We want a toy radio-controlled tricopter that looks like a little spaceship, for children of about eight and up who are learning to fly in the living room. Plan on 100,000 a year. It's a cheap toy, so cost wins most arguments. Our own toolroom builds and mends the tooling, so keep that simple, and our own line puts the thing together by hand: parts should go in with straight moves, with no glue pots or curing.

It has to answer our existing 2.4 GHz four-channel handset: up and down, sideways, forwards and back, and turning on the spot. Keep it within 210 mm long, 185 mm wide and 85 mm high with everything fitted, and under 70 g. It carries nothing. It runs on 3.7 V so that the battery can charge from a USB lead. Allow about 14 W for hovering, and give the child five minutes in the air. There should be lights, so they can see which end is the front.

It'll hit walls, so a slow bump against a flat wall mustn't reach the blades. It'll also drop out of the air: a flat fall from half a metre onto a hard floor mustn't break it or throw the battery out. The child takes the battery out for charging without tools. Whatever breaks most often should come off with fingers or a small screwdriver, so we can sell spares.

---

**What the brief asks of the lift**

The limit is 70 g and I aim for 60 g. Turning on the spot needs a control of its own besides lift, roll and pitch. Hovering at 14 W from 3.7 V takes 14 / 3.7 = 3.8 A. The hardest load is the flat fall: if the 10.3 g cell stops within 1.6 mm, it pushes on whatever holds it with 0.0103 × 9.81 × 0.5 / 0.0016 = 32 N on average, and about twice that at a springy stop's peak.

**1. Turning on the spot: two rotors at the tail**

A tricopter with three rotors needs a servo to tilt one of them. A 7 mm coreless motor with a 61 mm propeller should lift about 28 g with 3.7 V at its leads. Three give 84 g, only 1.2 times the 70 g limit, before the servo and its linkage are added.

I put two counter-rotating rotors on the tail axis instead. The lower one works in the other's wash and gives about three quarters, so the total is 3.75 × 28 = 105 g, or 1.5 times the limit. Nothing tilts. The difference between the tail rotors turns the craft, left against right rolls it, and tail against front pitches it.

**2. Direct drive**

The 185 mm width would admit propellers of about 71 mm, geared down. For the same lift their ideal power falls by the ratio of diameters, 14%. Each rotor would then need a pinion, a wheel and a second shaft with bearings, four times over. That loses in a cheap toy, so the propeller is pressed straight onto the 1 mm motor shaft.

- Need: about 1.5 mN m at 23,000 rpm for full lift.
- Motor: 2 A × 0.76 mN m/A = 1.5 mN m, and 3 mN m stalled.
- Bearings: the motor's own.

**3. Where the rotors and the weight go**

The front motors stand 94 mm apart, so their discs pass the body's flanks with about 1 mm to spare in plan. Closer together, they would blow onto the body. The tail axis is 102 mm behind them. With equal throttle the lift acts 102 × 49 / 105 = 48 mm behind the front line. The cell is the heaviest bought piece, so its middle lies at 41 mm. The arms sweep forward by 37°, because the body they root in lies behind the front motors.

**4. Tail motors that face each other**

Two motors back to back on one post would also fit the height, but the blades would then be at the outer ends, open to floor and furniture. Facing each other, both rotors run within one cage. The ring is 70 mm inside, 4.6 mm clear of the blade tips in plan, with four ribs above and four below. The two hubs stand 4.7 mm apart and sit on 4.1 mm of shaft, so either can be drawn off.

**5. Two shells instead of a frame**

Separate cages would add two mouldings and their joints. Every rib can be drawn straight up or down, so the upper shell includes canopy, arms, front pods, ring and upper cage. The lower shell includes belly, battery bay, arm covers and lower cage. Both are white ABS with mostly 1.1 mm walls, stiffer than PP under motor seats and screw bosses. Nine screws close them. The lime strips on the ring hook round its wall and are trapped by the lower shell.

**6. Holding four bare motor cans without glue**

Each can sits in a sleeve with a 6.98 mm centring band and three crush ribs on a 6.90 mm bore. Slots let the rotor's air cool it. At the front and the lower tail, thrust pulls the can against an end lip. The upper tail motor hangs, so its thrust pushes it towards the cap. There the ribs hold it, backed by a foam pad squeezed from 2.5 to 1.7 mm.

The tail sleeves are part of the shells. The front pods are closed at the foot and open at the top, so a sleeve that opens downward could not be drawn inside them. Each front motor gets its own ABS holder, which is pressed and snapped in.

**7. Parts that take the knocks**

Legs, guards, tail cap, tail foot and propellers are PP, which bends where ABS would crack. The guard's hoop runs at 34.7 mm radius, 3.6 mm clear of the blades, and its ends rise to balls at blade height.

**8. Cell, current and leads**

Five minutes at 3.8 A takes 0.32 Ah, so I choose a 380 mAh pouch of 8 × 20 × 38 mm. At 25 C it gives 9.5 A. Full throttle is estimated at 7.7 A, against a 9 A plug and an 8 A fuse. The controller holds the sum under 8 A and cuts all drives when a rotor is blocked.

The cell lies on a latched belly door, which needs no tool. Its socket is on a pigtail that can be drawn out of the bay.

The flight board, 24 × 41 × 1 mm, hangs under the canopy. Motor leads plug into its underside. The front pairs run inside the arms, the upper tail pair in a groove under the front cage rib, and the lower pair in a channel in the rib below. The aerial is a 31 mm wire, a quarter wave at 2.4 GHz. Two blue lamps stand behind the nose grille.

**Making**

- All plastic pieces: injection moulded, which suits 100,000 a year. Every mould opens in one straight pull, without slides. The barbs that hold the guards and the clips for the leads are formed through windows.
- Foam pads: die-cut, self-adhesive.
- Flight board: FR4, assembled by machine; switch, lamps and leads are soldered.
- Bought: motors, cell, connectors, switch, lamps, and 17 tapping screws of 1.4 mm.

**Assembly**

1. Press the front motors into their holders, add pads, feed the leads into the arms and snap the holders into the pods.
2. Press in the upper tail motor, clip its leads, then fit cap and propeller.
3. Screw in the board and plug in three motors.
4. Fit the lower shell with its motor, tail foot, propeller and cell pads.
5. Hook on the strips, close the shells and drive nine screws. Plug in the last motor through a window in the bay's roof.
6. Add legs, guards, front propellers, cell and door.

**Service**

A front propeller pulls off, and then the guard under it unsnaps. A leg or the tail foot comes off with one screw.

**Check against the brief**

- Size: met, 187 × 165 × 75 mm over guards and tail against 210 × 185 × 85 mm.
- Mass under 70 g: about 60 g estimated; to be tested on a scale.
- Four-channel control: provided by the layout; pairing and radio to be tested.
- 3.7 V: met by the single cell. A USB charging lead to fit its plug has still to be chosen.
- 14 W and five minutes: to be tested. Lift is estimated at 100 g on a fresh cell and 85 g at 3.7 V, so the climb weakens towards the end.
- Lights: fitted; visibility to be tested.
- Slow bump on a flat wall: to be tested. With the craft level, the wall meets a guard or the ring first. The hoop's middle lies 14 mm below the blades and reaches 5 mm further out, so past a lean of about 20° the blades arrive first. At some cost in speed, the controller must therefore hold the lean to 10°, a limit that isn't in the model yet; there the hoop still leads by 5 × cos 10° − 14 × sin 10° = 2.5 mm; before release, a slow bump at that lean must show that the guard gives less. A table edge can also get in above it, and a harder knock bends the thin guard into the blades.
- Half-metre fall: to be tested. Door latch, arms and legs need drop tests, and the door's bending under the cell's push has to be worked out first.
- Battery without tools: met; a finger frees the latch and the plug pulls apart.
- Spares: met for front propellers, guards, legs and tail foot. Getting a tail propeller out between the cage ribs is to be tested, and so is changing a worn motor, for which the nine shell screws come out.
- Straight moves, no glue pots: missed by the battery door, which swings in, and otherwise met; leads are laid by hand. Do you accept that swing, or is a straight door worth a second latch and a longer body to make room for it?
- Simple tooling: met, no slides.
- 100,000 a year: the processes suit it.
- Low cost: not costed; tools, parts and assembly time have to be priced.

Other trade-offs: the cage ribs stop furniture, but a child's finger fits between them, and the front blades are open from above. Finger safety is therefore missed. Before release, all four rotors must get blunter, more flexible blades that leave a dummy finger uncut at full throttle, which may cost lift. Their edge, thickness and plastic have to be worked out by trial, together with the lift that they leave. The model still has the sharper, stiffer blades and the swinging battery door. Some motor and battery leads bend on less than three diameters. The battery's flex at every charge, so they need a wider bend or finer strands, and a flexing test. Full throttle leaves little margin below the fuse, 0.3 A, so the controller's limit must drop unless the fuse proves to carry 7.7 A warm.

design.py (build123d, millimetres) builds the pieces and their assembly, and ends with product, the parts list, where each made piece names the folder of its shop programs. Its other words: bodies: what moves as one, the first standing still; joins: how the copies of a body hold; joints: a tree, each at 0 in the pose drawn; holds_by: the pair that keeps a setting, or hand, or load; cables: drawn only; order: each copy with the way it comes from, and how far; show: about six seconds of the product at work; yearly: how many are made in a year; spec: the ratings, loads, sizes and flows of such a product; turn: leaves its place by turning; drives: what moves each axis; balances: it walks, flies, swims or balances; tolerances: datums, sizes and fits that matter, by piece. Part 1 of 2:

FILE: design.py
import functools
import math

from build123d import *


# Layout: the front motors stand on y = 0, the nose points to -y, the aircraft's left is +x
TRACK = 94  # between the front motors
TAIL_Y = 102  # the axis of both tail motors
ARM_ANGLE = 37  # forward sweep of arms, legs and guards
SEAM_Z = 37  # where the shells meet
FRONT_FACE_Z, UPPER_FACE_Z, LOWER_FACE_Z = 52.6, 52.5, 28  # the motors' front faces
WALL = 1.1
DRAFT, RIB_DRAFT = 1, 0.7
PLAY = 0.2  # between mouldings
LEAN = math.tan(math.radians(DRAFT))

# Body, neck and ring: y, half width, height above the seam and its fullness, depth below the seam and its fullness
BODY = [
    (0, 13.6, 7.0, 5.0, 1.6, 4),
    (6, 15.8, 12.5, 3.4, 4.1, 4),
    (12, 17.5, 16.1, 2.7, 5.5, 4),
    (18, 18.8, 18.4, 2.5, 5.9, 4),
    (24, 19.3, 19.8, 2.4, 5.9, 4),
    (30, 19.0, 20.2, 2.4, 5.9, 4),
    (36, 18.1, 19.4, 2.3, 5.9, 4),
    (42, 16.9, 17.4, 2.2, 5.9, 4.5),
    (48, 16.2, 14.7, 2.1, 5.9, 5),
    (54, 16.6, 11.9, 2.2, 5.9, 5),
    (60, 18.2, 9.7, 2.7, 5.9, 4.5),
    (66, 21.4, 8.4, 3.3, 5.7, 3.5),
    (72, 25.7, 7.9, 3.6, 4.6, 3.2),
    (78, 30.5, 7.9, 4.0, 3.2, 3.6),
    (84, 34.4, 8.2, 4.0, 2.2, 4.4),
    (90, 37.1, 8.5, 4.0, 1.8, 5),
    (96, 38.7, 8.7, 4.0, 1.7, 5),
    (102, 39.3, 8.7, 4.0, 1.7, 5),
    (108, 39.1, 8.6, 4.0, 1.7, 5),
    (114, 38.0, 8.4, 4.0, 1.7, 5),
    (120, 35.9, 8.1, 3.8, 1.7, 5),
    (126, 32.9, 7.7, 3.5, 1.7, 5),
    (132, 28.9, 7.3, 3.1, 1.7, 5),
    (138, 23.6, 6.8, 2.7, 1.7, 5),
    (143, 17.9, 5.5, 2.5, 1.7, 5),
    (147, 11.8, 3.9, 2.5, 1.7, 5),
    (150.5, 4.5, 2.3, 2.5, 1.6, 5),
]
NOSE_Y, NOSE_LEAN, CHIN_LEAN, NOSE_R = 2.4, 1.5, 45, 1.6
WAIST_AT, WAIST_R, WAIST_LEAN = (33, 54.4), 18.6, 8  # the scoops that narrow the neck
BELLY_ROWS = 14  # the lower shell is hollow over so many rows
DUCT_R = 35
LIP_T, LIP_Z = 1.2, 41.2  # the ring's inner edge is turned down
GRILLE = [(2.6, 11.6, 45.4), (9.3, 5.5, 50.9)]  # sunk panel in the nose: y, half width and z of its front and back edge
VENTS = [(4.6, 1.8, 9.3), (6.9, 1.6, 7.3)]  # y, inner and outer end
VENT_W = 1
LOUVRES, LOUVRE_TREAD = (5.3, 7.6), 0.7  # a step behind each row of vents
CROWN_RIBS = [  # half width, and the top line in y and z
    (5.8, [(9.1, 52.1), (11.2, 53.0), (13.4, 53.6)]),  # brow
    (2.3, [(11.3, 54.0), (12.2, 54.4), (13.1, 54.6)]),  # button
    (1.5, [(15.5, 55.4), (21.5, 57.4), (27.5, 58.3)]),  # spine
]
CREST_PLAN, CREST_RISE = [(5.6, 12.6), (4.4, 20), (3.5, 28), (2.6, 29.3)], 0.4  # the raised field round the spine
KEEL = (4, [(138, 44.1), (144.5, 42.5), (150.3, 39.9)])  # along the tail plate
NECK_SLOT = [(10.5, 43.6), (11.9, 44.6), (10.6, 47.6), (9.7, 51), (10.3, 52.4), (9.5, 57.4), (7.3, 58.4), (7.3, 54), (8, 49.5), (9.1, 46.2)]
TAIL_SLOTS = [(74, 41.8, 4.8), (67, 41.0, 4.0), (60, 40.0, 3.3), (53, 39.3, 2.7)]  # bearing, radius, length
TAIL_SLOT_W = 1.9

# Arms: distance from the motor, front edge, crest, rear edge, height of the crest
ARM = [
    (6.5, -3.2, 0.2, 4.2, 43.4),
    (13, -3.9, 0.0, 4.9, 43.6),
    (19.5, -4.9, -0.4, 5.6, 43.9),
    (26, -6.3, -0.3, 6.5, 44.4),
    (32.5, -8.1, 0.8, 7.8, 45.0),
    (39, -9.8, 2.4, 9.9, 45.2),
    (45.5, -10.8, 4.5, 12.7, 44.6),
    (52, -11.2, 7.0, 15.6, 43.4),
]
ARM_BAND = 2  # upright strip along the front edge
ARM_COVER = 1.3
ARM_ROOT = (10.5, 15)  # from the motor: the arm is solid beside the leads, then its walls thin out

# Pods
POD_R, POD_FOOT_R = 8.75, 5.15
POD_WALL = 1.2
POD_TOP_Z, POD_WIDEST_Z, POD_FOOT_Z, POD_EDGE_R = 44.5, 37.3, 22.5, 0.5
POD_ARCH = (7.1, 3.6, 29.2)  # the hollow over the leg's shoulder: radius of its back, width, top
POD_WINDOW_W, POD_WINDOW_Z = 6, (28.1, 35.8)
POD_NOTCH_W, POD_NOTCH_Z = 2.2, 37.6  # lets plug and leads into the arm, and is open at the pod's rim
POD_LEDGE_R, POD_LEDGE_ANGLES = 6.4, (25, -25, 155, -155)  # four ribs carry the holder; two of them back the arm's walls
PEDESTAL_D = 3.4  # under the motor pad

# Motors: coreless 7 x 20 with a long shaft
MOTOR_D, MOTOR_L, MOTOR_NOSE_D = 7, 20, 2.5
SHAFT_D, SHAFT_OUT = 1, 8
MOTOR_SEAT_D, MOTOR_SEAT_L, MOTOR_SEAT_FIT = 6.98, 2.5, "JS11"  # a short band centres the can
CRUSH_RIB_W, CRUSH_RIB_BORE = 0.6, 6.9  # three straight half-round ribs, formed by the same core pin, grip it
LEAD_PITCH, LEAD_D = 3.8, 0.6
PAD_L, PAD_W, PAD_T, PAD_CORNER, PAD_ROOM = 6.4, 3, 2.5, 0.5, 1.7  # foam behind each motor, squeezed by a third
SLEEVE_R, SLEEVE_MOUTH_D, SLEEVE_SLOT_W = 4.6, 4.8, 2

# Front motor holders
HOLDER_R = POD_R - POD_WALL - 0.1
HOLDER_TOP = FRONT_FACE_Z + WALL - POD_TOP_Z
HOLDER_BOTTOM, KEY_H = -6.5, 3.6
WEB_ANGLES, WEB_W, WEB_PRESS = (50, -50, 130, -130), 1.2, 0.025  # four webs are pressed into the pod's taper
SILL_R, SILL_SPAN = 6.45, 80  # closes the outer gaps between the fins, so that the guard's keys go in one way only
FIN_R, FIN_W, FIN_ANGLES = 6.6, 1.3, (0, 40, -40, 80, -80, 120, -120, 180)
HOLDER_SLOT_ANGLES, HOLDER_SLOT_W = (20, -20, 100, -100), 1.5
SHIELD_ANGLES, SHIELD_SPAN, SHIELD_T, SHIELD_FREE = (122, 194), 44, 1, 2
HOOK_W, HOOK_T, HOOK_BARB, HOOK_LEAD = 3.6, 1, 0.55, 1.9
HOOK_ROOM = 0.1  # under the window's lintel at the catch's root; its slope doubles that at the tip
HOOK_CATCH = POD_WINDOW_Z[1] - HOOK_ROOM - POD_TOP_Z
BARB_R, BARB_W, BARB_ANGLES, BARB_SLOPE = 7.1, 1.2, (0, 180), 25  # the guard's collar snaps over these

# Tail cage
HUB_R, HUB_T, HUB_TOP = 6.3, 2, 14.3  # the plate where the ribs meet, its top measured from the motor's face
TAIL_SLOT_ANGLES, SLEEVE_RIB_ANGLES = (-90, 30, 150), (-45, -135)
FRONT_RIB, REAR_RIB, SIDE_RIBS = -90, 90, (-29, -151)
ARCH_CENTRE, ARCH_R, ARCH_T, ARCH_FOOT_Z = (6.5, 35.1), 31.7, 1.9, 44
ARCH_WIDTHS = [(13, 44), (9.2, 46), (6.9, 50), (6.1, 56), (5.7, 62), (5.3, 68)]  # width, z: each foot blends into the ring
GROOVE_W, CLIP_RADII, CLIP_L, CLIP_W = 2.1, (17, 29), 3, 2.6  # for the leads under the front arch
CLIP_REACH, GROOVE_PINCH_RADII = 0.6, (10, 23, 32.5)  # the clips reach past the groove's middle, one from each side; ribs pinch the leads between them
STRUTS = {FRONT_RIB: (20, 39, 31.6, 36.6), REAR_RIB: (19.8, 46, 36, 36.4), **{a: (21.5, 38, 36, 35.6) for a in SIDE_RIBS}}  # knee radius, radius and z of the end, end of the channel
STRUT_Z, STRUT_T, STRUT_CHANNEL_W = 14.9, 2.4, 3.2
PINCH_RADII, PINCH_W = (12, 28), 1.1  # ribs that pinch a pair of leads in the front channel
STRUT_WIDTHS = [(5.4, 14), (5.8, 22), (6.8, 30), (9.4, 37)]  # width, z
POST_W, POST_R, POST_H = 2.8, 6.5, 3.8
CAP_R, CAP_H = 5.55, MOTOR_L + PAD_ROOM + WALL - HUB_TOP
LUG_R, LUG_Z, LUG_W, LUG_T = 7.3, 1.7, 3.6, 1.5  # the screw behind each cap
CAP_RIB_ANGLES = (90, -40, -140)  # they steady cap and can on each other
PRONG_ANGLES, PRONG_W, PRONG_REACH = (-90, 37, 143), 3.8, 15.2

# Ring strips
STRIP_Y, STRIP_BEARING, STRIP_SPAN = 103.5, 8.5, 54
STRIP_IN_R, STRIP_FOOT_R, STRIP_OUT_R, STRIP_H, STRIP_END_R = 37.75, 39.6, 40.4, 5.5, 1.6
STRIP_WALL_R = (36.55, 37.7)  # the ring's wall runs on behind each strip
STRIP_LUG_ANGLE, STRIP_LUG_SPAN, STRIP_LUG_T = 14, 4.6, 1.2  # two lugs pass under that wall
STRIP_HOOK_R, STRIP_HOOK_H = (35.4, 36.45), 3.2  # and hook up behind it
STAY_SPAN, STAY_H = 20, 1.6  # between the hooks, a rib of the lower shell backs the wall

# Legs: outline in radius from the motor and z
LEG_W = 3.4
LEG_BACK = [(5.3, 22.5), (6.4, 25), (7.3, 27.6), (9.2, 27.6), (12.2, 24), (16.3, 26.2)]  # its shoulder bears on the pod in a hard landing
LEG_OUTER_BOW, LEG_INNER_BOW = (23, 14.3), (19.9, 10.8)
LEG_SOLE = [(26.4, 1.3), (27.1, 0), (23.6, 0), (23.3, 1.3)]
LEG_BELLY = [(14.1, 18.1), (9.3, 16.6), (6.5, 18.8), (3, 18.8)]
LEG_CAP_Z, LEG_CAP_R = 18.6, 3
LEG_PEG_Y, PEG_D = 3, 1.5

# Guards
COLLAR_R, COLLAR_H = 8, 1.8
COLLAR_BORE = (6.7, 6.95)  # oval, so that it can stretch over the barbs
HOOP_R, HOOP_T, HOOP_H = 34.7, 1.4, 2.2
HOOP = [(0, 2.3), (9, 2.4), (18, 2.9), (26, 3.7), (34, 5.1), (41, 7.2), (46.5, 9.8), (50.1, 12.9), (52.6, 16.7)]  # angle from the middle, height
BALL_D, BALL_AT = 3.3, (53.6, 17.1)
SPOKE_ANGLE, SPOKE_W, SPOKE_H, SPOKE_END_Z = 24.6, 1.2, 1.7, 3.5

# Propellers
PROP_R, PROP_HUB_D, PROP_HUB_H, PROP_GAP = 30.5, 4.4, 6, 3.9  # the tail hubs stand further apart than they sit on their shafts, so either pulls off
PROP_STEM_D, PROP_STEM_H = 3.7, 2.4  # the hub is slimmer under the blades
PROP_BORE_D, PROP_FLATS = 1.02, 0.91  # four lobes grip the shaft
BLADE = [(1.2, 3.0, 21), (6, 4.3, 22), (11, 5.5, 20), (16, 6.1, 16), (21, 6.2, 13), (26, 5.9, 10.5), (31, 5.3, 8.5)]  # radius, width in plan, pitch angle
BLADE_Z, BLADE_EDGE, BLADE_T, BLADE_CAMBER, BLADE_TIP_R = 4.5, 0.4, 0.85, 0.3, 1
PROP_ANGLES = {"left": 68, "right": 116, "upper": 93, "lower": 90}

# Screws and their bosses
SCREW_D, SCREW_HEAD_D, SCREW_HEAD_H = 1.4, 2.7, 1.15
SCREW_L, LONG_SCREW_L = 4, 6  # the long ones hold legs, cap and foot
PILOT_D, PILOT_L, CLEAR_D, BOSS_D, WELL_D, WELL_BOSS_D = 1.1, 3.7, 1.6, 3.2, 3.1, 5.1
SEAT_Z = 36.7  # under the heads in arms and ring
ARM_SCREW_AT = 17  # from the motor
RING_SCREWS = [(-70, 37.7), (-110, 37.7), (45.5, 37.7), (134.5, 37.7), (90, 40)]  # bearing, radius
BODY_SCREW, BODY_SEAT_Z, SPIGOT_H = (14.2, 28), 39.8, 1

# Cell, bay and door
CELL_T, CELL_W, CELL_L, CELL_Y = 8, 20, 38, 41.3  # an 802036 pouch with its protection board
CELL_HEAD_L, CELL_HEAD_T, CELL_PLAY = 6, 3.2, 1
BAY_HALF, BAY_Y, BAY_TOP_Z, BAY_WALL = 10.7, (16.7, 60.6), 40.9, 1.3
BELLY_Z = 30.8
DOOR_Z = BELLY_Z + WALL
DOOR_HALF, DOOR_Y = 11.4, (15.6, 62.8)
TONGUE_X, TONGUE_W, TONGUE_L = 8, 3, 1.3
LATCH_W, LATCH_T, LATCH_TOP_Z, LATCH_TAB_Z = 8, 1.25, 40.4, 27.4
LATCH_LIP, LATCH_LIP_W = 0.9, 3
KEEPER_Y, KEEPER_W, LATCH_CATCH = 12.1, 1.9, 0.7
DOOR_VENT, DOOR_VENT_PITCH = (11, 1.6), 5.5
DOOR_RIB_H = 2.2  # two ribs keep the cell from bowing the door out of its latch in a hard landing
FRAME_HALF, FRAME_Y, FRAME_TOP_Z = 12.7, (14.2, 65.4), 33.1
CELL_PAD, CELL_PAD_Y = (14, 9, 1.5), (34, 55)  # soft polyurethane, squeezed by a third
ROOF_WINDOWS = [(20.6, 7, 7.4), (44.5, 16, 9)]  # y, width, length: for the power lead, and for a finger on the tail motors' plugs

# Power lead: a polarised two-pin connector, BT2.0 type, that lies across the bay in front of the cell; its housing is estimated
SOCKET_Y, SOCKET_SIZE, SOCKET_PITCH, SOCKET_PIN_D = 19.5, (4, 5.9, 6), 2, 1
PLUG_OUT = 6
POWER_LEAD_D = 1.3  # AWG 22

# Flight board and what stands on it
BOARD_W, BOARD_Y, BOARD_T, BOARD_Z, BOARD_CORNER = 24, (5.8, 47), 1, 43.9, 2.5
BOARD_HOLES = [(x, y) for x in (-9.6, 9.6) for y in (12.5, 39.5)]
SWITCH_Y, SWITCH_SIZE, SWITCH_PITCH = 8.3, (8.5, 3.7, 3.5), 2.5
LEVER_SIZE, LEVER_TRAVEL, LEVER_PLAY = (1.5, 1.5, 10), 2, 0.6  # the lever stands 2 out of the chin
NOSE_LAMPS, LAMP_PITCH = [(-5.2, 12.5), (5.2, 12.5)], 2.54
POWER_PADS = [(1.6, 17.9), (-1.6, 17.9)]  # plus, minus
AERIAL_PAD = (-10.6, 35.5)

# Motor connectors under the board: Pico-EZmate type, two contacts; the plug's housing is estimated
LEAD_SOCKETS = {"left": (9.3, 18.8, -90), "right": (-9.3, 18.8, 90), "upper": (3.3, 44.2, 0), "lower": (-3.3, 44.2, 0)}  # x, y, and the turn of its mouth from +y
LEAD_SOCKET_SIZE, LEAD_SOCKET_PITCH, LEAD_SOCKET_FLOOR, LEAD_MOUTH_Y = (4.2, 4.5, 1.4), 1.2, 0.4, 2.5
LEAD_PLUG_SIZE, LEAD_PLUG_NOSE_W = (3.2, 3.3, 1.2), 2.2

FOOTED = (Align.CENTER, Align.CENTER, Align.MIN)
HUNG = (Align.CENTER, Align.CENTER, Align.MAX)
OUTWARD = (Align.MIN, Align.CENTER)
FLIP = Rot(0, 180, 0)


def polar(radius, angle, y=0):
    return radius * math.cos(math.radians(angle)), y + radius * math.sin(math.radians(angle))


def pod_place(side, z=0):
    """On a front motor's axis, with +x pointing out along the arm."""
    return Location((side * TRACK / 2, 0, z), (0, 0, 90 - side * (90 + ARM_ANGLE)))


def along_arm(side, inward, rearward, z=0):
    return tuple((pod_place(side, z) * Pos(-inward, side * rearward)).position)


def strip_place(side):
    return Location((0, STRIP_Y, SEAM_Z), (0, 0, 90 - side * (90 - STRIP_BEARING)))


UPPER_PLACE = Location((0, TAIL_Y, UPPER_FACE_Z))
LOWER_PLACE = Location((0, TAIL_Y, LOWER_FACE_Z), (0, 180, 0))
RIM_SCREWS = [along_arm(s, ARM_SCREW_AT, 0.3)[:2] for s in (1, -1)] + [polar(r, a, TAIL_Y) for a, r in RING_SCREWS]
BODY_SCREWS = [(s * BODY_SCREW[0], BODY_SCREW[1]) for s in (1, -1)]


def bosses(places, d, z0, z1, draft=-RIB_DRAFT):
    """Round bosses or core pins, d across at z0, which narrow toward z1 by the draft or widen if it is negative."""
    far_r = d / 2 - abs(z1 - z0) * math.tan(math.radians(draft))
    return [Solid.make_cone(d / 2, far_r, abs(z1 - z0), Plane((x, y, z0), z_dir=(0, 0, z1 - z0))) for x, y in places]


def block(x0, x1, width, z0, z1, draft=-RIB_DRAFT):
    """A rib or blade from x0 to x1 at z0, which narrows toward z1 by the draft or widens if it is negative."""
    high = abs(z1 - z0)
    inset, base = high * math.tan(math.radians(draft)), Plane((x0, (z1 > z0) * width - width / 2, z0), (1, 0, 0), (0, z0 - z1, 0))
    return Solid.make_wedge(x1 - x0, high, width, inset, inset, x1 - x0 - inset, width - inset, base)


def around(shape, angles):
    return [Rot(0, 0, angle) * shape for angle in angles]


def sector(outline, span, middle=0):
    """An outline in radius and z, turned through span degrees about the bearing middle."""
    return Solid.revolve(Face(Wire.make_polygon([(*polar(r, middle - span / 2), z) for r, z in outline])), span, Axis.Z)


def pinch_ribs(radius, z0, z1):
    """Two ribs that leave a gap for a pair of leads along +x."""
    return [Pos(radius, 0) * rib for rib in around(Solid.make_box(1.2, 2, z1 - z0, Plane((-0.6, PINCH_W / 2, z0))), (0, 180))]


def body_section(y, half, high, fullness, way, skirt):
    """A superellipse above (way 1) or below (way -1) the seam, which runs on past it by skirt."""
    quarter = [(half + LEAN * d, -d) for d in (skirt, skirt / 2)]
    for angle in range(0, 91, 9):
        c, s = polar(1, angle)
        reach = (abs(c) ** fullness + s**fullness) ** (-1 / fullness)
        quarter.append(((half - LEAN * high * s * reach) * c * reach, high * s * reach))
    poles = [(x, y, SEAM_Z + way * z) for x, z in quarter + [(-x, z) for x, z in quarter[-2::-1]]]
    spans = len(poles) - 3
    bow = Edge.make_bspline(poles, [0] * 3 + list(range(spans + 1)) + [spans] * 3, 3)
    return Wire([bow, Edge.make_line(poles[-1], poles[0])])


@functools.cache
def body(way, wall=0, count=len(BODY)):
    """The skin of body, neck and ring above or below the seam, or with a wall the room under it, over the first count rows."""
    rows = [(r[0], r[1], *(r[2:4] if way > 0 else r[4:6])) for r in BODY]
    sections = []
    for k, (y, half, high, fullness) in enumerate(rows[:count]):
        before, after = rows[max(k - 1, 0)], rows[min(k + 1, len(rows) - 1)]
        side_wall, top_wall = (wall * math.hypot(1, (after[i] - before[i]) / (after[0] - before[0])) for i in (1, 2))
        sections.append(body_section(y, half - side_wall, high - top_wall, fullness, way, 1.5 + wall))
    nose = Plane((0, NOSE_Y + wall * (1 if way > 0 else 1.4), SEAM_Z), z_dir=(0, 1, -way * math.tan(math.radians(NOSE_LEAN if way > 0 else CHIN_LEAN))))
    scoop = Solid.make_cone(*(WAIST_R + wall + z * math.tan(math.radians(WAIST_LEAN)) for z in (-4, 16)), 20, Plane((*WAIST_AT, SEAM_Z - 4 * way), z_dir=(0, 0, way)))
    return Solid.make_loft(sections).split(nose, Keep.TOP).cut(scoop, scoop.mirror(Plane.YZ)).solid()


@functools.cache
def arms(wall=0):
    """Both arms: a flat front slope, a crest and a rounded back. With a wall, the room under them."""
    sections = []
    for inward, front, crest, rear, top in ARM:
        band, foot = SEAM_Z + ARM_BAND, SEAM_Z - 1 - wall
        slope = math.atan2(top - band, crest - front)
        ridge = top - wall / math.cos(slope)
        corners = [(rear - wall - 0.05, band - 1), (rear - wall, foot), (front + wall, foot), (front + wall + 0.06, band - wall * math.tan(math.pi / 4 - slope / 2)), (crest - 0.3, ridge), (crest + 0.3, ridge)]
        bulge = (rear - 0.4 - wall, top - 1.4 - 1.2 * wall)
        *points, bulge = (along_arm(1, inward, v, z) for v, z in (*corners, bulge))
        sections.append(Wire([*(Edge.make_line(a, b) for a, b in zip(points, points[1:])), Edge.make_bezier(points[-1], bulge, points[0])]))
    arm = Solid.make_loft(sections)
    if wall:
        arm = arm.split(Plane(along_arm(1, POD_R + 0.05, 0), z_dir=(*polar(-1, -ARM_ANGLE), 0)), Keep.TOP)
    return [arm, arm.mirror(Plane.YZ)]


def arm_roots():
    """Gussets that fill each arm on both sides of the leads where it meets its pod."""
    solid, thin = ARM_ROOT
    with BuildPart() as gussets:
        with BuildSketch(Plane.XY.offset(POD_TOP_Z)):
            near = POD_NOTCH_W / 2 - 0.03
            Polygon((1 - POD_R, near), (1 - POD_R, POD_R), (-thin, POD_R), (-thin, 4.5), (-solid, near), align=None)
            mirror(about=Plane.XZ)
        extrude(amount=SEAM_Z - 3 - POD_TOP_Z, taper=RIB_DRAFT)
    return [pod_place(s) * gussets.part for s in (1, -1)]


def grille_recess(wall=0):
    """What is taken from the nose above the sunk panel; with a wall, from the room behind it."""
    (y0, half0, z0), (y1, half1, z1) = GRILLE
    slope = (z1 - z0) / (y1 - y0)
    drop, spread = wall * math.hypot(1, slope), (half0 - half1) / (y1 - y0)
    front, back = NOSE_Y - 1, y1 + wall
    floor = [(s * (half0 - spread * (y - y0) + 1.3 * wall), y, z0 + slope * (y - y0) - drop) for s, y in ((1, front), (1, back), (-1, back), (-1, front))]
    return Solid.extrude(Face(Wire.make_polygon(floor)), (0, 0, 12))


def louvre(y):
    """A step across the sunk panel."""
    (y0, half, z0), (y1, _, z1) = GRILLE
    top = z0 + (z1 - z0) * (y + LOUVRE_TREAD - y0) / (y1 - y0)
    return Solid.make_box(2 * half, 2, 2, Plane((-half, y, top - 2)))


def crest():
    """The field round the spine, raised from the canopy's skin."""
    with BuildPart() as field:
        with BuildSketch(Plane.XY.offset(GRILLE[-1][2] - 1)):
            Polygon(*CREST_PLAN, *((-x, y) for x, y in CREST_PLAN[::-1]), align=None)
        extrude(amount=10)
        add(Pos(0, 0, CREST_RISE) * body(1), mode=Mode.INTERSECT)
    return field.part


def crown_rib(half, line):
    with BuildPart() as rib:
        with BuildSketch(Plane.YZ):
            with BuildLine():
                ThreePointArc(*line)
                Polyline(line[-1], (line[-1][0] + 0.1, SEAM_Z - 0.5), (line[0][0] - 0.2, SEAM_Z - 0.5), line[0])
            make_face()
        extrude(amount=half, both=True)
    return rib.part


def pod(wall=0, over=0):
    """A pod's bullet on its own axis; with a wall, the room in it, which runs on past the rim by over."""
    widest, top = POD_WIDEST_Z, POD_TOP_Z + over
    with BuildPart() as bullet:
        with BuildSketch(Plane.XZ) as outline:
            with BuildLine():
                foot = (POD_FOOT_R - 0.6 * wall, POD_FOOT_Z + wall)
                Polyline(foot, (0, foot[1]), (0, top), (POD_R - wall + (1 if wall else -1.3) * LEAN * (top - widest), top), (POD_R - wall, widest))
                TangentArc((POD_R - wall, widest), foot, tangent=(-LEAN, -1))
            make_face()
            if not wall:
                fillet(outline.vertices().group_by(Axis.Y)[-1].sort_by(Axis.X)[-1], POD_EDGE_R)
        revolve(axis=Axis.Z)
    return bullet.part


def pod_windows():
    sill, lintel = POD_WINDOW_Z
    return around(Solid.make_box(POD_R, POD_WINDOW_W, lintel - sill, Plane((POD_FOOT_R - 1, -POD_WINDOW_W / 2, sill))), (90, -90))


def pod_notch():
    return block(-POD_R - 0.1, -POD_LEDGE_R, POD_NOTCH_W, POD_NOTCH_Z, POD_TOP_Z + 2)


def pod_arch():
    back, width, top = POD_ARCH
    with BuildPart() as hollow:
        with BuildSketch(Plane.YZ.offset(back)):
            with Locations((0, top)):
                SlotOverall(2 * width, width, rotation=90, align=(Align.MAX, Align.CENTER))
        extrude(amount=2)
    return hollow.part


@functools.cache
def pod_room():
    pedestal_z = FRONT_FACE_Z - MOTOR_L - PAD_ROOM
    with BuildPart() as room:
        add(pod(POD_WALL, 1))
        # Ledges on which the holder's flange sits
        add(around(block(POD_LEDGE_R, POD_R, 0.9, POD_TOP_Z - WALL, POD_FOOT_Z), POD_LEDGE_ANGLES), mode=Mode.SUBTRACT)
        # A pad keeps the wall's thickness behind the hollow over the leg
        back, width, top = POD_ARCH
        add(block(back - POD_WALL, POD_R, width + 0.6, top + 0.6, POD_FOOT_Z), mode=Mode.SUBTRACT)
        # Pedestal for the motor pad; it also takes the leg's screw
        add(block(-PAD_L / 2, PAD_L / 2, 1, pedestal_z, POD_FOOT_Z), mode=Mode.SUBTRACT)
        add(bosses([(0, 0)], PEDESTAL_D, pedestal_z, POD_FOOT_Z), mode=Mode.SUBTRACT)
        add([*pod_windows(), pod_notch(), pod_arch()])
        add(bosses([(0, 0)], PILOT_D, POD_FOOT_Z - 1, pedestal_z - WALL - 1, 0.5))
        with Locations((0, LEG_PEG_Y, POD_FOOT_Z), (0, -LEG_PEG_Y, POD_FOOT_Z)):
            Cylinder((PEG_D + PLAY) / 2, 2 * WALL + 1)
    return room.part


def flared(widths):
    """A rib's width over its height, run out along +x."""
    right, left = ([(s * w / 2, z) for w, z in widths] for s in (1, -1))
    skirt = right[0][1] - 3
    with BuildPart() as band:
        with BuildSketch(Plane.YZ):
            with BuildLine():
                Spline(*right)
                Line(right[-1], left[-1])
                Spline(*left)
                Polyline(left[0], (left[0][0], skirt), (right[0][0], skirt), right[0])
            make_face()
        extrude(amount=DUCT_R + 15)
    return band.part


def arch_point(depth, radius=None, z=None):
    """A point that lies depth under the outside of the arches, given by its radius or its height."""
    (r0, z0), r = ARCH_CENTRE, ARCH_R - depth
    return (radius, z0 + math.sqrt(r**2 - (radius - r0) ** 2)) if z is None else (r0 + math.sqrt(r**2 - (z - z0) ** 2), z)


def arch_dome(depth, foot_z):
    """All that lies more than depth under the outside of the arches, down to foot_z."""
    top, foot = arch_point(depth, ARCH_CENTRE[0]), arch_point(depth, z=ARCH_FOOT_Z)
    with BuildPart() as dome:
        with BuildSketch(Plane.XZ):
            with BuildLine():
                RadiusArc(top, foot, ARCH_R - depth)
                Polyline(foot, (foot[0], foot_z), (0, foot_z), (0, top[1]), top)
            make_face()
        revolve(axis=Axis.Z)
    return dome.part.rotate(Axis.Z, 180)


def lead_groove(more=0):
    """The way for the leads under an arch that runs along +x."""
    with BuildPart() as groove:
        add(arch_dome(WALL - more, SEAM_Z))
        add(block(SLEEVE_R, DUCT_R - 0.6, GROOVE_W + 2 * more, ARCH_CENTRE[1] + ARCH_R, SEAM_Z), mode=Mode.INTERSECT)
    return groove.part


def clip_windows():
    return [block(r - CLIP_L / 2, r + CLIP_L / 2, CLIP_W, arch_point(ARCH_T + 0.5, r + CLIP_L / 2)[1], ARCH_CENTRE[1] + ARCH_R + 1) for r in CLIP_RADII]


@functools.cache
def arch(wired=False):
    """One rib of the upper cage, along +x. The front one has a groove with pinch ribs and two clips, which are moulded through windows."""
    with BuildPart() as rib:
        add(arch_dome(0, ARCH_FOOT_Z - 1.8))
        add(arch_dome(ARCH_T, SEAM_Z), mode=Mode.SUBTRACT)
        add(flared(ARCH_WIDTHS), mode=Mode.INTERSECT)
        if wired:
            pinched = lead_groove().cut(*(part for r in GROOVE_PINCH_RADII for part in pinch_ribs(r, SEAM_Z - 1, UPPER_FACE_Z + MOTOR_L)))
            add([pinched, *clip_windows()], mode=Mode.SUBTRACT)
            for r, side in zip(CLIP_RADII, (1, -1)):
                ends = (r - CLIP_L / 2 + 0.3, r + CLIP_L / 2 - 0.6)
                with BuildSketch(Plane.XZ.offset(-side * CLIP_REACH)):
                    with BuildLine():
                        Polyline(*(arch_point(ARCH_T - 0.1, e) for e in ends), *(arch_point(ARCH_T + 0.9, e) for e in ends[::-1]), close=True)
                    make_face()
                extrude(amount=CLIP_REACH + CLIP_W / 2 + WALL, dir=(0, -side, 0))
    return rib.part


def strut_line(angle, above):
    """Inner end, knee and outer end of a lower rib, that far above its underside."""
    knee_r, end_r, end_z, _ = STRUTS[angle]
    slope = math.atan2(end_z - STRUT_Z, end_r - knee_r)
    knee = (knee_r - above * math.tan(slope / 2), STRUT_Z + above)
    return [(MOTOR_D / 2 - 0.5, knee[1]), knee, (end_r, end_z + above / math.cos(slope))]


def over_strut(angle, above, width, start, end):
    """All that lies above a line along a lower rib, between two radii."""
    line = strut_line(angle, above)
    with BuildPart() as room:
        with BuildSketch(Plane.XZ):
            Polygon(*line, (line[-1][0], SEAM_Z + 9), (line[0][0], SEAM_Z + 9), align=None)
        extrude(amount=width, both=True)
        add(block(start, end, width, STRUT_Z, SEAM_Z + 8), mode=Mode.INTERSECT)
    return room.part


def strut_channel(angle):
    if angle != FRONT_RIB:
        return over_strut(angle, WALL, STRUT_CHANNEL_W, LUG_R + BOSS_D, STRUTS[angle][3])
    return over_strut(angle, WALL, STRUT_CHANNEL_W, SLEEVE_R, STRUTS[angle][3]).cut(*(rib for r in PINCH_RADII for rib in pinch_ribs(r, 0, DOOR_Z)))


def strut(angle):
    """One rib of the lower cage, along +x: level to its knee, then straight up to the ring."""
    under = strut_line(angle, 0)
    top_z = DOOR_Z if angle == FRONT_RIB else SEAM_Z
    with BuildPart() as rib:
        with BuildSketch(Plane.XZ):
            Polygon(*under, (under[-1][0], top_z), (under[0][0], top_z), align=None)
        extrude(amount=6, both=True)
        add(over_strut(angle, STRUT_T, 14, 0, DUCT_R - 0.7), mode=Mode.SUBTRACT)
        add(flared(STRUT_WIDTHS), mode=Mode.INTERSECT)
    return rib.part


def at_tail(shape, angle=0):
    return Location((0, TAIL_Y, 0), (0, 0, angle)) * shape


@functools.cache
def tail_sleeve():
    """Seat of a tail motor, from the motor's face backward: sleeve, hub plate, and the posts and boss for the cap."""
    with BuildPart() as seat:
        add(bosses([(0, 0)], 2 * SLEEVE_R, -WALL, HUB_TOP - 1, -0.7))
        add(around(block(SLEEVE_R - 0.5, SLEEVE_R + 0.5, 0.9, -0.6, HUB_TOP - 1.2), SLEEVE_RIB_ANGLES))
        with BuildSketch(Plane.XY.offset(HUB_TOP)):
            Circle(HUB_R)
        extrude(amount=-HUB_T)
        with BuildSketch(Plane.XY.offset(HUB_TOP - HUB_T)):
            with PolarLocations(SLEEVE_R - 0.3, 2):
                Rectangle(POST_R - SLEEVE_R + 0.3, POST_W, align=OUTWARD)
        extrude(amount=HUB_T + POST_H, taper=0.5)
        add(bosses([(0, LUG_R)], BOSS_D, HUB_TOP + LUG_Z, HUB_TOP - 3))
    return seat.part


def sleeve_slots():
    return around(block(2, SLEEVE_R + 0.15, SLEEVE_SLOT_W, 1.5, HUB_TOP + 2), TAIL_SLOT_ANGLES)


def motor_bore(length, first_rib):
    """From the motor's face backward: the mouth in the end lip, the seat, the drafted bore with its ribs, and a lead-in."""
    seat_r, mouth_r = MOTOR_SEAT_D / 2, SLEEVE_MOUTH_D / 2
    end_r = seat_r + (length - MOTOR_SEAT_L) * LEAN
    with BuildPart() as bore:
        with BuildSketch(Plane.XZ):
            Polygon((0, -3), (mouth_r, -3), (mouth_r, 0), (seat_r, 0), (seat_r, MOTOR_SEAT_L), (end_r, length - 0.3), (end_r + 0.1, length), (end_r + 0.25, MOTOR_L), (0, MOTOR_L), align=None)
        revolve(axis=Axis.Z)
        with BuildSketch():
            with PolarLocations(CRUSH_RIB_BORE / 2, 3, first_rib):
                Circle(CRUSH_RIB_W / 2, align=OUTWARD)
        extrude(amount=length - MOTOR_SEAT_L / 2, mode=Mode.SUBTRACT)
    return bore.part


@functools.cache
def tail_sleeve_room():
    with BuildPart() as room:
        add([motor_bore(HUB_TOP, REAR_RIB), *sleeve_slots()])
        with Locations((0, LUG_R, HUB_TOP + LUG_Z + 1)):
            Cylinder(PILOT_D / 2, LUG_Z + 5, align=HUNG)
    return room.part


def duct(way):
    """The opening of the ring in the upper (way 1) or lower shell (way -1)."""
    wider = 10 * LEAN if way > 0 else 0
    return bosses([(0, TAIL_Y)], 2 * (DUCT_R + wider), SEAM_Z - 2 * way, SEAM_Z + 35 * way, DRAFT if way > 0 else -RIB_DRAFT)[0]


def ring_lip():
    """The lip round the duct. A notch at the front pinches the upper motor's leads."""
    notch = block(DUCT_R - 2, DUCT_R + 3, PINCH_W, LIP_Z - 0.5, LIP_Z + 1.2, RIB_DRAFT)
    return at_tail(Solid.make_cone(DUCT_R + LIP_T, DUCT_R + LIP_T + 8 * LEAN, 8, Plane((0, 0, LIP_Z))).cut(notch), FRONT_RIB)


def strip_wall():
    """What stays solid round a strip's gap: the wall behind it, its two returns to the skin, and its tie to the lip."""
    inner, outer, low, high = STRIP_WALL_R[0], STRIP_OUT_R + 2, -3, LIP_Z - SEAM_Z + 0.3
    return sector([(inner - low * LEAN, low), (outer, low), (outer, 9), (DUCT_R - 1, 9), (DUCT_R - 1, high), (inner - high * LEAN, high)], STRIP_SPAN + 4)


def strip_gap():
    """The gap for a strip, and the notches for its lugs."""
    back, outer = STRIP_WALL_R[1], STRIP_OUT_R + 3
    notch = [(STRIP_HOOK_R[0], -1), (outer, -1), (outer, STRIP_LUG_T), (STRIP_HOOK_R[0], STRIP_LUG_T)]
    gap = sector([(back + LEAN, -1), (outer, -1), (outer, 10), (back - 10 * LEAN, 10)], STRIP_SPAN + 0.4)
    return gap.fuse(*(sector(notch, STRIP_LUG_SPAN + 0.4, k * STRIP_LUG_ANGLE) for k in (1, -1)))


def tail_slots():
    with BuildSketch(Plane.XY.offset(SEAM_Z - 3)) as slots:
        for bearing, radius, length in TAIL_SLOTS:
            with Locations(polar(radius, bearing, TAIL_Y)):
                Rectangle(length, TAIL_SLOT_W, rotation=bearing + 4)
        mirror(about=Plane.YZ)
    return slots.sketch


@functools.cache
def upper_room():
    with BuildPart() as room:
        add(body(1, WALL, len(BODY) - 1))
        add(grille_recess(WALL), mode=Mode.SUBTRACT)
        add(arms(WALL))
        add([*arm_roots(), ring_lip(), *(strip_place(s) * strip_wall() for s in (1, -1))], mode=Mode.SUBTRACT)
        # Bosses for the lower shell and the board
        add(bosses(RIM_SCREWS, BOSS_D, SEAT_Z + WALL, SEAM_Z + 9), mode=Mode.SUBTRACT)
        add(bosses(BODY_SCREWS, BOSS_D, BODY_SEAT_Z + WALL, SEAM_Z + 21), mode=Mode.SUBTRACT)
        add(bosses(BOARD_HOLES, BOSS_D, BOARD_Z + BOARD_T, SEAM_Z + 21), mode=Mode.SUBTRACT)
    return room.part


@functools.cache
def make_upper_shell():
    with BuildPart() as shell:
        # Skin: body, neck and ring in one sweep, the nose with its sunk grille, ribs on the crown, arms
        add(body(1))
        fillet(shell.faces().sort_by(Axis.Y)[0].edges().sort_by(SortBy.LENGTH)[-1], NOSE_R)
        add(grille_recess().cut(*(louvre(y) for y in LOUVRES)), mode=Mode.SUBTRACT)
        add(crest())
        for half, line in (*CROWN_RIBS, KEEL):
            add(crown_rib(half, line))
        add(arms())  # they flare into the body without a fillet
        add(upper_room(), mode=Mode.SUBTRACT)
        split(bisect_by=Plane.XY.offset(SEAM_Z))
        add(duct(1), mode=Mode.SUBTRACT)
        # Vents in nose, neck and tail plate, and the gaps for the strips
        with BuildSketch(Plane.XY.offset(SEAM_Z - 1)):
            for y, inner, outer in VENTS:
                Polygon((inner, y - VENT_W / 2), (outer + 0.4, y - VENT_W / 2), (outer - 0.4, y + VENT_W / 2), (inner, y + VENT_W / 2), align=None)
            Polygon(*NECK_SLOT, align=None)
            mirror(about=Plane.YZ)
        extrude(amount=20, mode=Mode.SUBTRACT)
        extrude(tail_slots(), amount=20, dir=(0, 0, 1), mode=Mode.SUBTRACT)
        add([strip_place(s) * strip_gap() for s in (1, -1)], mode=Mode.SUBTRACT)
        # Pods
        add([pod_place(s) * pod() for s in (1, -1)])
        add([pod_place(s) * pod_room() for s in (1, -1)], mode=Mode.SUBTRACT)
        # Upper cage and the seat of its motor
        add([at_tail(arch(a == FRONT_RIB), a) for a in (FRONT_RIB, REAR_RIB, *SIDE_RIBS)] + [UPPER_PLACE * tail_sleeve()])
        add(UPPER_PLACE * tail_sleeve_room(), mode=Mode.SUBTRACT)
        # Pilot holes
        pilots = ((RIM_SCREWS, SEAT_Z + WALL, PILOT_L), (BODY_SCREWS, BODY_SEAT_Z + WALL, PILOT_L + 2), (BOARD_HOLES, BOARD_Z + BOARD_T, PILOT_L + 1))
        add([pin for places, z, depth in pilots for pin in bosses(places, PILOT_D, z - 0.5, z + depth, 0.6)], mode=Mode.SUBTRACT)
    return shell.part


def arm_cover():
    """The plate that closes the left arm from below."""
    front, rear = ([along_arm(1, row[0], row[k])[:2] for row in ARM] for k in (1, 3))
    with BuildPart() as cover:
        with BuildSketch(Plane.XY.offset(SEAM_Z + 0.5)):
            with BuildLine():
                Spline(*front)
                Line(front[-1], rear[-1])
                Spline(*rear)
                Line(rear[0], front[0])
            make_face()
            with Locations((TRACK / 2, 0)):
                Circle(POD_R + PLAY, mode=Mode.SUBTRACT)
        extrude(amount=-ARM_COVER - 0.5)
    return cover.part


def bay_room(more=0):
    """The cell's bay, which is hollow from below."""
    length = BAY_Y[1] - BAY_Y[0] + 2 * more
    return Pos(0, sum(BAY_Y) / 2) * block(-BAY_HALF - more, BAY_HALF + more, length, BELLY_Z - 1, BAY_TOP_Z + min(more, WALL), RIB_DRAFT)


def door_outline(more=0):
    with BuildSketch(Plane.XY.offset(DOOR_Z + more)) as outline:
        with Locations((0, sum(DOOR_Y) / 2)):
            RectangleRounded(2 * (DOOR_HALF + more), DOOR_Y[1] - DOOR_Y[0] + 2 * more, 0.6 + more)
    return outline.sketch


def latch_room(end_y, more=PLAY):
    """The way for the door's latch through the bay's front wall and the frame."""
    return Rot(0, 0, 90) * block(end_y, BAY_Y[0] + 1, LATCH_W + 2 * more, BELLY_Z - 1, LATCH_TOP_Z + 0.3, RIB_DRAFT)


def latch_sides():
    """The latch's width, drafted upward from the tip of its tab."""
    return Rot(0, 0, 90) * block(KEEPER_Y - 2, BAY_Y[0] + 1, LATCH_W, LATCH_TAB_Z, LATCH_TOP_Z + 0.3, RIB_DRAFT)


def tongue_pockets():
    start, width = BAY_Y[1] - 1, TONGUE_W + 4 * PLAY
    return [Solid.make_box(width, DOOR_Y[1] + TONGUE_L + PLAY - start, 2, Plane((s * TONGUE_X - width / 2, start, DOOR_Z))) for s in (1, -1)]


def lower_bosses(foot_z):
    """Bosses round the wells for the screw heads; those in the body rise as spigots."""
    return [
        *bosses(RIM_SCREWS, WELL_BOSS_D, SEAT_Z + WALL, foot_z),
        *bosses(BODY_SCREWS, WELL_BOSS_D + 0.3, BODY_SEAT_Z + WALL + SPIGOT_H, foot_z),
    ]


@functools.cache
def lower_room():
    with BuildPart() as room:
        add(body(-1, WALL, BELLY_ROWS))
        add([bay_room(BAY_WALL), *lower_bosses(BELLY_Z)], mode=Mode.SUBTRACT)
    return room.part


@functools.cache
def make_lower_shell():
    with BuildPart() as shell:
        # Skin: belly, the ring's lower lip and the arm covers
        add([body(-1), arm_cover(), arm_cover().mirror(Plane.YZ)])
        add(duct(-1), mode=Mode.SUBTRACT)
        split(bisect_by=Plane.XY.offset(SEAM_Z), keep=Keep.BOTTOM)
        # Lower cage and the seat of its motor
        add([at_tail(strut(a), a) for a in STRUTS] + [LOWER_PLACE * tail_sleeve()])
        add(lower_room(), mode=Mode.SUBTRACT)
        add([at_tail(strut_channel(a), a) for a in STRUTS] + [LOWER_PLACE * tail_sleeve_room()], mode=Mode.SUBTRACT)
        extrude(tail_slots(), amount=4, dir=(0, 0, 1), mode=Mode.SUBTRACT)
        # Stays behind the strips' walls
        inner, outer = STRIP_HOOK_R
        stay = sector([(inner, -0.5), (outer, -0.5), (outer - 0.02, STAY_H - 0.4), (outer - 0.3, STAY_H), (inner + 0.03, STAY_H)], STAY_SPAN)
        add([strip_place(s) * stay for s in (1, -1)])
        # Door frame, bay, bosses, and two ribs behind the bay that pinch the lower motor's leads
        with BuildSketch(Plane.XY.offset(BELLY_Z)):
            with Locations((0, sum(FRAME_Y) / 2)):
                RectangleRounded(2 * FRAME_HALF, FRAME_Y[1] - FRAME_Y[0], 1.5)
            with Locations((0, KEEPER_Y + 1)):
                RectangleRounded(LATCH_W + 2 * KEEPER_W, 2 * (KEEPER_W + 1), 1.5)
        extrude(amount=FRAME_TOP_Z - BELLY_Z)
        add([bay_room(BAY_WALL).split(Plane.XY.offset(SEAT_Z), Keep.TOP), *lower_bosses(SEAT_Z - 0.2)])
        add([Pos(s * (PINCH_W + 1) / 2, BAY_Y[1] + BAY_WALL + 0.3) * block(-0.5, 0.5, 2, BAY_TOP_Z, FRAME_TOP_Z - 0.5, -0.6) for s in (1, -1)])
        add([
            bay_room(),
            *tongue_pockets(),
            *bosses(RIM_SCREWS, WELL_D, SEAT_Z, BELLY_Z - 2),
            *bosses(BODY_SCREWS, WELL_D, BODY_SEAT_Z, BELLY_Z - 2),
            *bosses(BODY_SCREWS, BOSS_D + PLAY, BODY_SEAT_Z + WALL, BOARD_Z, -3),
            latch_room(KEEPER_Y),
        ], mode=Mode.SUBTRACT)
        extrude(door_outline(PLAY), amount=-2 * WALL, mode=Mode.SUBTRACT)
        # Holes for the screws, the lever's slot and the windows in the bay's roof
        with BuildSketch(Plane.XY.offset(SEAM_Z - 3)):
            with Locations(*RIM_SCREWS, *BODY_SCREWS):
                Circle(CLEAR_D / 2)
            for y, width, length in ROOF_WINDOWS:
                with Locations((0, y)):
                    RectangleRounded(width, length, 1)
        extrude(amount=BOARD_Z - SEAM_Z + 3, mode=Mode.SUBTRACT)
        with Locations((0, SWITCH_Y, BELLY_Z)):
            Box(LEVER_SIZE[0] + LEVER_TRAVEL + LEVER_PLAY, LEVER_SIZE[1] + LEVER_PLAY, SEAM_Z - BELLY_Z, align=FOOTED, mode=Mode.SUBTRACT)
    return shell.part


def latch_outline(barbed):
    """The U-spring in y and z. Its sides carry a barb that rests on the frame, its middle ends in a lip for the finger."""
    root, face, top, tip = BAY_Y[0], KEEPER_Y + PLAY, LATCH_TOP_Z, LATCH_TAB_Z
    if barbed:
        barb = KEEPER_Y - LATCH_CATCH
        front = [(barb, FRAME_TOP_Z + 0.5), (barb, FRAME_TOP_Z), (face, FRAME_TOP_Z), (face + 0.07, tip)]
    else:
        front = [(face, tip + 1.2), (face - LATCH_LIP, tip + 0.9), (face - LATCH_LIP, tip)]
    inside = [(face + LATCH_T, tip), (face + LATCH_T + 0.1, FRAME_TOP_Z), (face + LATCH_T + 0.6, top - LATCH_T), (root - LATCH_T - 0.15, top - LATCH_T), (root - LATCH_T - 0.03, BELLY_Z)]
    return [(root, BELLY_Z), (root - 0.12, top), (face + 0.65, top), (face + 0.15, FRAME_TOP_Z + 2.4), *front, *inside]


def door_rib():
    """It runs under the door from the latch's root to the rear edge, and slopes out at both ends."""
    front, rear = DOOR_Y
    with BuildPart() as rib:
        with BuildSketch(Plane.XZ.offset(-front)) as section:
            with Locations((0, BELLY_Z)):
                Rectangle(3 * WALL, WALL / 2, align=(Align.CENTER, Align.MIN))
                Trapezoid(WALL, DOOR_RIB_H, 90 - DRAFT, rotation=180, align=(Align.CENTER, Align.MIN))
            fillet(section.vertices().group_by(Axis.Y)[1].sort_by(Axis.X)[1:3], WALL / 2)
            fillet(section.vertices().group_by(Axis.Y)[0], 0.3)
        extrude(amount=front - rear)
        with BuildSketch(Plane.YZ):
            with Locations(((front + rear) / 2, BELLY_Z)):
                Trapezoid(rear - front - 2 * PLAY, DOOR_RIB_H + PLAY, 45, rotation=180, align=(Align.CENTER, Align.MIN))
        extrude(amount=2 * WALL, both=True, mode=Mode.INTERSECT)
    return rib.part


def make_battery_door():
    with BuildPart() as latch:
        with BuildSketch(Plane.YZ.offset(LATCH_LIP_W / 2)):
            Polygon(*latch_outline(True), align=None)
        extrude(amount=LATCH_W)
        mirror(about=Plane.YZ)
        with BuildSketch(Plane.YZ):
            Polygon(*latch_outline(False), align=None)
        extrude(amount=LATCH_LIP_W / 2, both=True)
        add(latch_sides(), mode=Mode.INTERSECT)
    with BuildPart() as door:
        extrude(door_outline(), amount=-WALL)
        # Two tongues on which it swings; their ramps clear the cell
        for s in (1, -1):
            with BuildSketch(Plane.YZ.offset(s * TONGUE_X)):
                with Locations((DOOR_Y[1], DOOR_Z)):
                    Polygon((-TONGUE_L, 0), (TONGUE_L, 0), (TONGUE_L, 1), (-0.4, 1), align=None)
            extrude(amount=TONGUE_W / 2, both=True)
        # The latch hangs free under the nose: a finger pushes its tab back and draws the door down by the lip
        add(latch.part)
        # Stiffening ribs between the vents
        with GridLocations(DOOR_VENT_PITCH, 0, 2, 1):
            add(door_rib())
        # Ribs that keep the cell off the connector
        with BuildSketch(Plane.XY.offset(DOOR_Z)):
            with Locations(*((s * (BAY_HALF - 2.2), BAY_Y[1] - CELL_L - CELL_PLAY) for s in (1, -1))):
                Rectangle(3, WALL, align=(Align.CENTER, Align.MAX))
        extrude(amount=1.2)
        with BuildSketch(Plane.XY.offset(DOOR_Z)):
            with Locations((0, CELL_Y)):
                with GridLocations(DOOR_VENT_PITCH, DOOR_VENT[0] + 3, 3, 2):
                    SlotOverall(*DOOR_VENT, rotation=90)
        extrude(amount=-WALL, mode=Mode.SUBTRACT)
    return door.part


def holder_slots():
    return around(block(2.8, SLEEVE_R + 0.1, HOLDER_SLOT_W, HOLDER_TOP - WALL - 0.8, HOLDER_BOTTOM - 1), HOLDER_SLOT_ANGLES)


def barb_windows(top):
    return around(block(FIN_R + 0.02, FIN_R + 0.92, BARB_W, top, -KEY_H - 1), BARB_ANGLES)


def holder_hook():
    inner, catch, tip = HOLDER_R - HOOK_T, HOOK_CATCH, HOOK_CATCH - HOOK_LEAD
    with BuildPart() as hook:
        with BuildSketch(Plane.XZ.rotated((0, 0, -45))):
            Polygon((inner - 0.15, -WALL), (inner, tip), (HOLDER_R - 0.1, tip), (HOLDER_R + HOOK_BARB, catch - 0.5), (HOLDER_R + HOOK_BARB, catch - 0.1), (HOLDER_R + 0.09, catch), (HOLDER_R, -WALL), align=None)
        revolve(axis=Axis.Z, revolution_arc=90)
        add(block(0, 2 * HOLDER_R, HOOK_W, 0, tip - 1, RIB_DRAFT), mode=Mode.INTERSECT)
    return hook.part


def holder_web():
    """Its edge follows the pod's bore, and ends in a lead-in."""
    top = -0.3
    bore = POD_R - POD_WALL + LEAN * (POD_TOP_Z + top - POD_WIDEST_Z)
    with BuildPart() as web:
        add(block(SLEEVE_R - 0.4, bore + WEB_PRESS, WEB_W, top, HOLDER_BOTTOM, DRAFT))
        chamfer(web.edges().group_by(Axis.Z)[0].sort_by(Axis.X)[-1], 0.5)
    return web.part

def make_motor_holder():
    """Its origin lies in the top of the flange, which closes the pod."""
    face = HOLDER_TOP - WALL
    with BuildPart() as holder:
        with BuildSketch(Plane.XZ):
            Polygon((0, HOLDER_BOTTOM), (SLEEVE_R + 0.08, HOLDER_BOTTOM), (SLEEVE_R + 0.13, -WALL), (HOLDER_R, -WALL), (HOLDER_R, 0), (SLEEVE_R + 0.1, 0), (SLEEVE_R, HOLDER_TOP), (0, HOLDER_TOP), align=None)
        revolve(axis=Axis.Z)
        # Fins, which centre the guard's collar, a sill between the outer ones, and two shields toward the arm
        add(around(block(SLEEVE_R - 0.8, FIN_R, FIN_W, 0, HOLDER_TOP - 0.4, RIB_DRAFT), FIN_ANGLES))
        add(sector([(SLEEVE_R - 0.5, 0), (SILL_R, 0), (SILL_R - 0.03, COLLAR_H - 0.2), (SLEEVE_R - 0.5, COLLAR_H - 0.2)], SILL_SPAN))
        for angle in SHIELD_ANGLES:
            with BuildSketch(Plane.XZ.rotated((0, 0, angle))):
                outer, top, root = FIN_R - 0.25, face - 1, face - 1 - SHIELD_FREE
                Polygon((SLEEVE_R - 0.5, 0), (outer + top * LEAN, 0), (outer, top), (outer - SHIELD_T, top), (outer - SHIELD_T - 0.05, root), (SLEEVE_R - 0.5, root), align=None)
            revolve(axis=Axis.Z, revolution_arc=SHIELD_SPAN)
        with BuildSketch(Plane.XZ):
            Polygon((SLEEVE_R, HOLDER_TOP + 0.5), (FIN_R + 1, face - 1.2), (FIN_R + 1, HOLDER_TOP + 0.5), align=None)
        revolve(axis=Axis.Z, mode=Mode.SUBTRACT)
        # Webs that stand tight in the pod, a key that closes its notch, and two hooks that catch in its windows
        add(around(holder_web(), WEB_ANGLES))
        add(block(-POD_R, 0.3 - HOLDER_R, POD_NOTCH_W + 0.1, 0, -KEY_H, RIB_DRAFT))
        add(around(holder_hook(), (90, -90)))
        # Barbs over the collar, moulded through windows in the flange
        add(barb_windows(0.1), mode=Mode.SUBTRACT)
        for angle in BARB_ANGLES:
            with BuildSketch(Plane.XZ.rotated((0, 0, angle))):
                root = FIN_R - 0.2
                low, tip = (COLLAR_H + (r - COLLAR_BORE[0]) * math.tan(math.radians(BARB_SLOPE)) for r in (root, BARB_R))
                Polygon((root, low), (BARB_R, tip), (BARB_R, tip + 0.4), (root, low + 2.6), align=None)
            extrude(amount=BARB_W / 2, both=True)
        # Seat for the can, and cooling slots
        add([Pos(0, 0, face) * FLIP * motor_bore(face - HOLDER_BOTTOM, 0), *holder_slots()], mode=Mode.SUBTRACT)
    return holder.part


def cap_slots():
    """The hub's posts fill the lower half of these slots; the rest are windows."""
    return block(-CAP_R - 1, CAP_R + 1, POST_W + PLAY, -0.5, CAP_H - WALL, 0.5)


@functools.cache
def make_tail_cap():
    """Its origin lies in the rim, which stands on the hub plate."""
    with BuildPart() as cap:
        with BuildSketch():
            Circle(CAP_R)
        extrude(amount=CAP_H, taper=DRAFT)
        fillet(cap.edges().sort_by(Axis.Z)[-1], 0.4)
        with BuildSketch(Plane.XY.offset(LUG_Z)):
            with Locations((0, LUG_R - 1.5)):
                SlotCenterToCenter(3, LUG_W, rotation=90)
        extrude(amount=LUG_T)
        with Locations((0, LUG_R, LUG_Z + LUG_T)):
            Hole(CLEAR_D / 2, LUG_T)
        add(bosses([(0, 0)], 2 * (CAP_R - WALL) + 0.2, 0, CAP_H - WALL, DRAFT), mode=Mode.SUBTRACT)
        add(around(block(MOTOR_D / 2 + 0.05, CAP_R - 0.4, 1.2, CAP_H - WALL / 2, 1, RIB_DRAFT), CAP_RIB_ANGLES))
        add(cap_slots(), mode=Mode.SUBTRACT)
    return cap.part


def prong_lines():
    """Upper and lower bow of a prong of the tail foot, from the cap to the floor."""
    floor = LOWER_FACE_Z - HUB_TOP
    return [(CAP_R - 0.7, 1.8), (13, 5.1), (PRONG_REACH + 1.3, floor)], [(CAP_R - 0.7, 5.9), (10.8, 7.7), (PRONG_REACH - 1.4, floor)]


def make_tail_foot():
    upper, lower = prong_lines()
    with BuildPart() as prong:
        with BuildSketch(Plane.XZ):
            with BuildLine():
                ThreePointArc(*upper)
                Line(upper[-1], lower[-1])
                ThreePointArc(*lower)
                Line(lower[0], upper[0])
            make_face()
        extrude(amount=PRONG_W, both=True)
        with BuildSketch():
            Rectangle(4 * PRONG_REACH, PRONG_W)
        extrude(amount=PRONG_REACH, taper=0.6, mode=Mode.INTERSECT)
    with BuildPart() as foot:
        add(make_tail_cap())
        for angle in PRONG_ANGLES:
            add(prong.part, rotation=(0, 0, angle))
    return foot.part


def make_leg():
    """Its origin lies on the floor, under the motor."""
    with BuildPart() as leg:
        with BuildSketch(Plane.XZ):
            with BuildLine():
                Polyline(LEG_BELLY[-1], (LEG_CAP_R, POD_FOOT_Z), *LEG_BACK)
                ThreePointArc(LEG_BACK[-1], LEG_OUTER_BOW, LEG_SOLE[0])
                Polyline(*LEG_SOLE)
                ThreePointArc(LEG_SOLE[-1], LEG_INNER_BOW, LEG_BELLY[0])
                Polyline(*LEG_BELLY)
            make_face()
        extrude(amount=LEG_W, both=True)
        with BuildSketch():
            Rectangle(TRACK, LEG_W)
        extrude(amount=SEAM_Z, taper=0.6, mode=Mode.INTERSECT)
        # The cap that rounds off the pod
        with BuildSketch(Plane.XZ):
            with BuildLine():
                Polyline((LEG_CAP_R, LEG_CAP_Z), (0, LEG_CAP_Z), (0, POD_FOOT_Z), (POD_FOOT_R, POD_FOOT_Z))
                TangentArc((POD_FOOT_R, POD_FOOT_Z), (LEG_CAP_R, LEG_CAP_Z), tangent=(-0.2, -1))
            make_face()
        revolve(axis=Axis.Z)
        # Two pegs and the screw
        with BuildSketch(Plane.XY.offset(POD_FOOT_Z)):
            with Locations((0, LEG_PEG_Y), (0, -LEG_PEG_Y)):
                Circle(PEG_D / 2)
        extrude(amount=WALL + 0.6)
        chamfer(leg.edges().filter_by(GeomType.CIRCLE).group_by(Axis.Z)[-1], 0.3)
        with Locations(Location((0, 0, LEG_CAP_Z), (180, 0, 0))):
            CounterBoreHole(CLEAR_D / 2, WELL_D / 2, POD_FOOT_Z - LEG_CAP_Z - LUG_T)
    return leg.part


def hoop_path():
    rows = [(-angle, z) for angle, z in HOOP[:0:-1]] + HOOP
    return Edge.make_spline([(*polar(HOOP_R, angle), z) for angle, z in rows])


def make_guard():
    """Its origin lies in the underside of the collar."""
    path = hoop_path()
    sections = []
    for k in range(25):
        at = path.position_at(k / 24)
        sections.append(Wire.make_ellipse(HOOP_H / 2, HOOP_T / 2, Plane(at, x_dir=path.tangent_at(k / 24).cross(Vector(-at.X, -at.Y, 0)), z_dir=path.tangent_at(k / 24))))
    with BuildPart() as guard:
        add(Solid.make_loft(sections))
        with Locations(*((*polar(HOOP_R, s * BALL_AT[0]), BALL_AT[1]) for s in (1, -1))):
            Sphere(BALL_D / 2)
        for s in (1, -1):
            with BuildSketch(Plane.XZ.rotated((0, 0, s * SPOKE_ANGLE))):
                Polygon((COLLAR_R - 0.6, 0), (HOOP_R, SPOKE_END_Z - SPOKE_H / 2), (HOOP_R, SPOKE_END_Z + SPOKE_H / 2), (COLLAR_R + 5, COLLAR_H + 0.5), (COLLAR_R + 4.4, COLLAR_H + 1.1), (COLLAR_R - 0.6, COLLAR_H + 0.6), align=None)
            extrude(amount=SPOKE_W / 2, both=True)
        # Collar, with two keys that sit between the holder's fins
        with BuildSketch():
            Circle(COLLAR_R)
            Ellipse(*COLLAR_BORE, mode=Mode.SUBTRACT)
            with PolarLocations(SLEEVE_R + 0.9, 2, -60, 240):
                Rectangle(2, 2.2, align=OUTWARD)
        extrude(amount=COLLAR_H)
    return guard.part
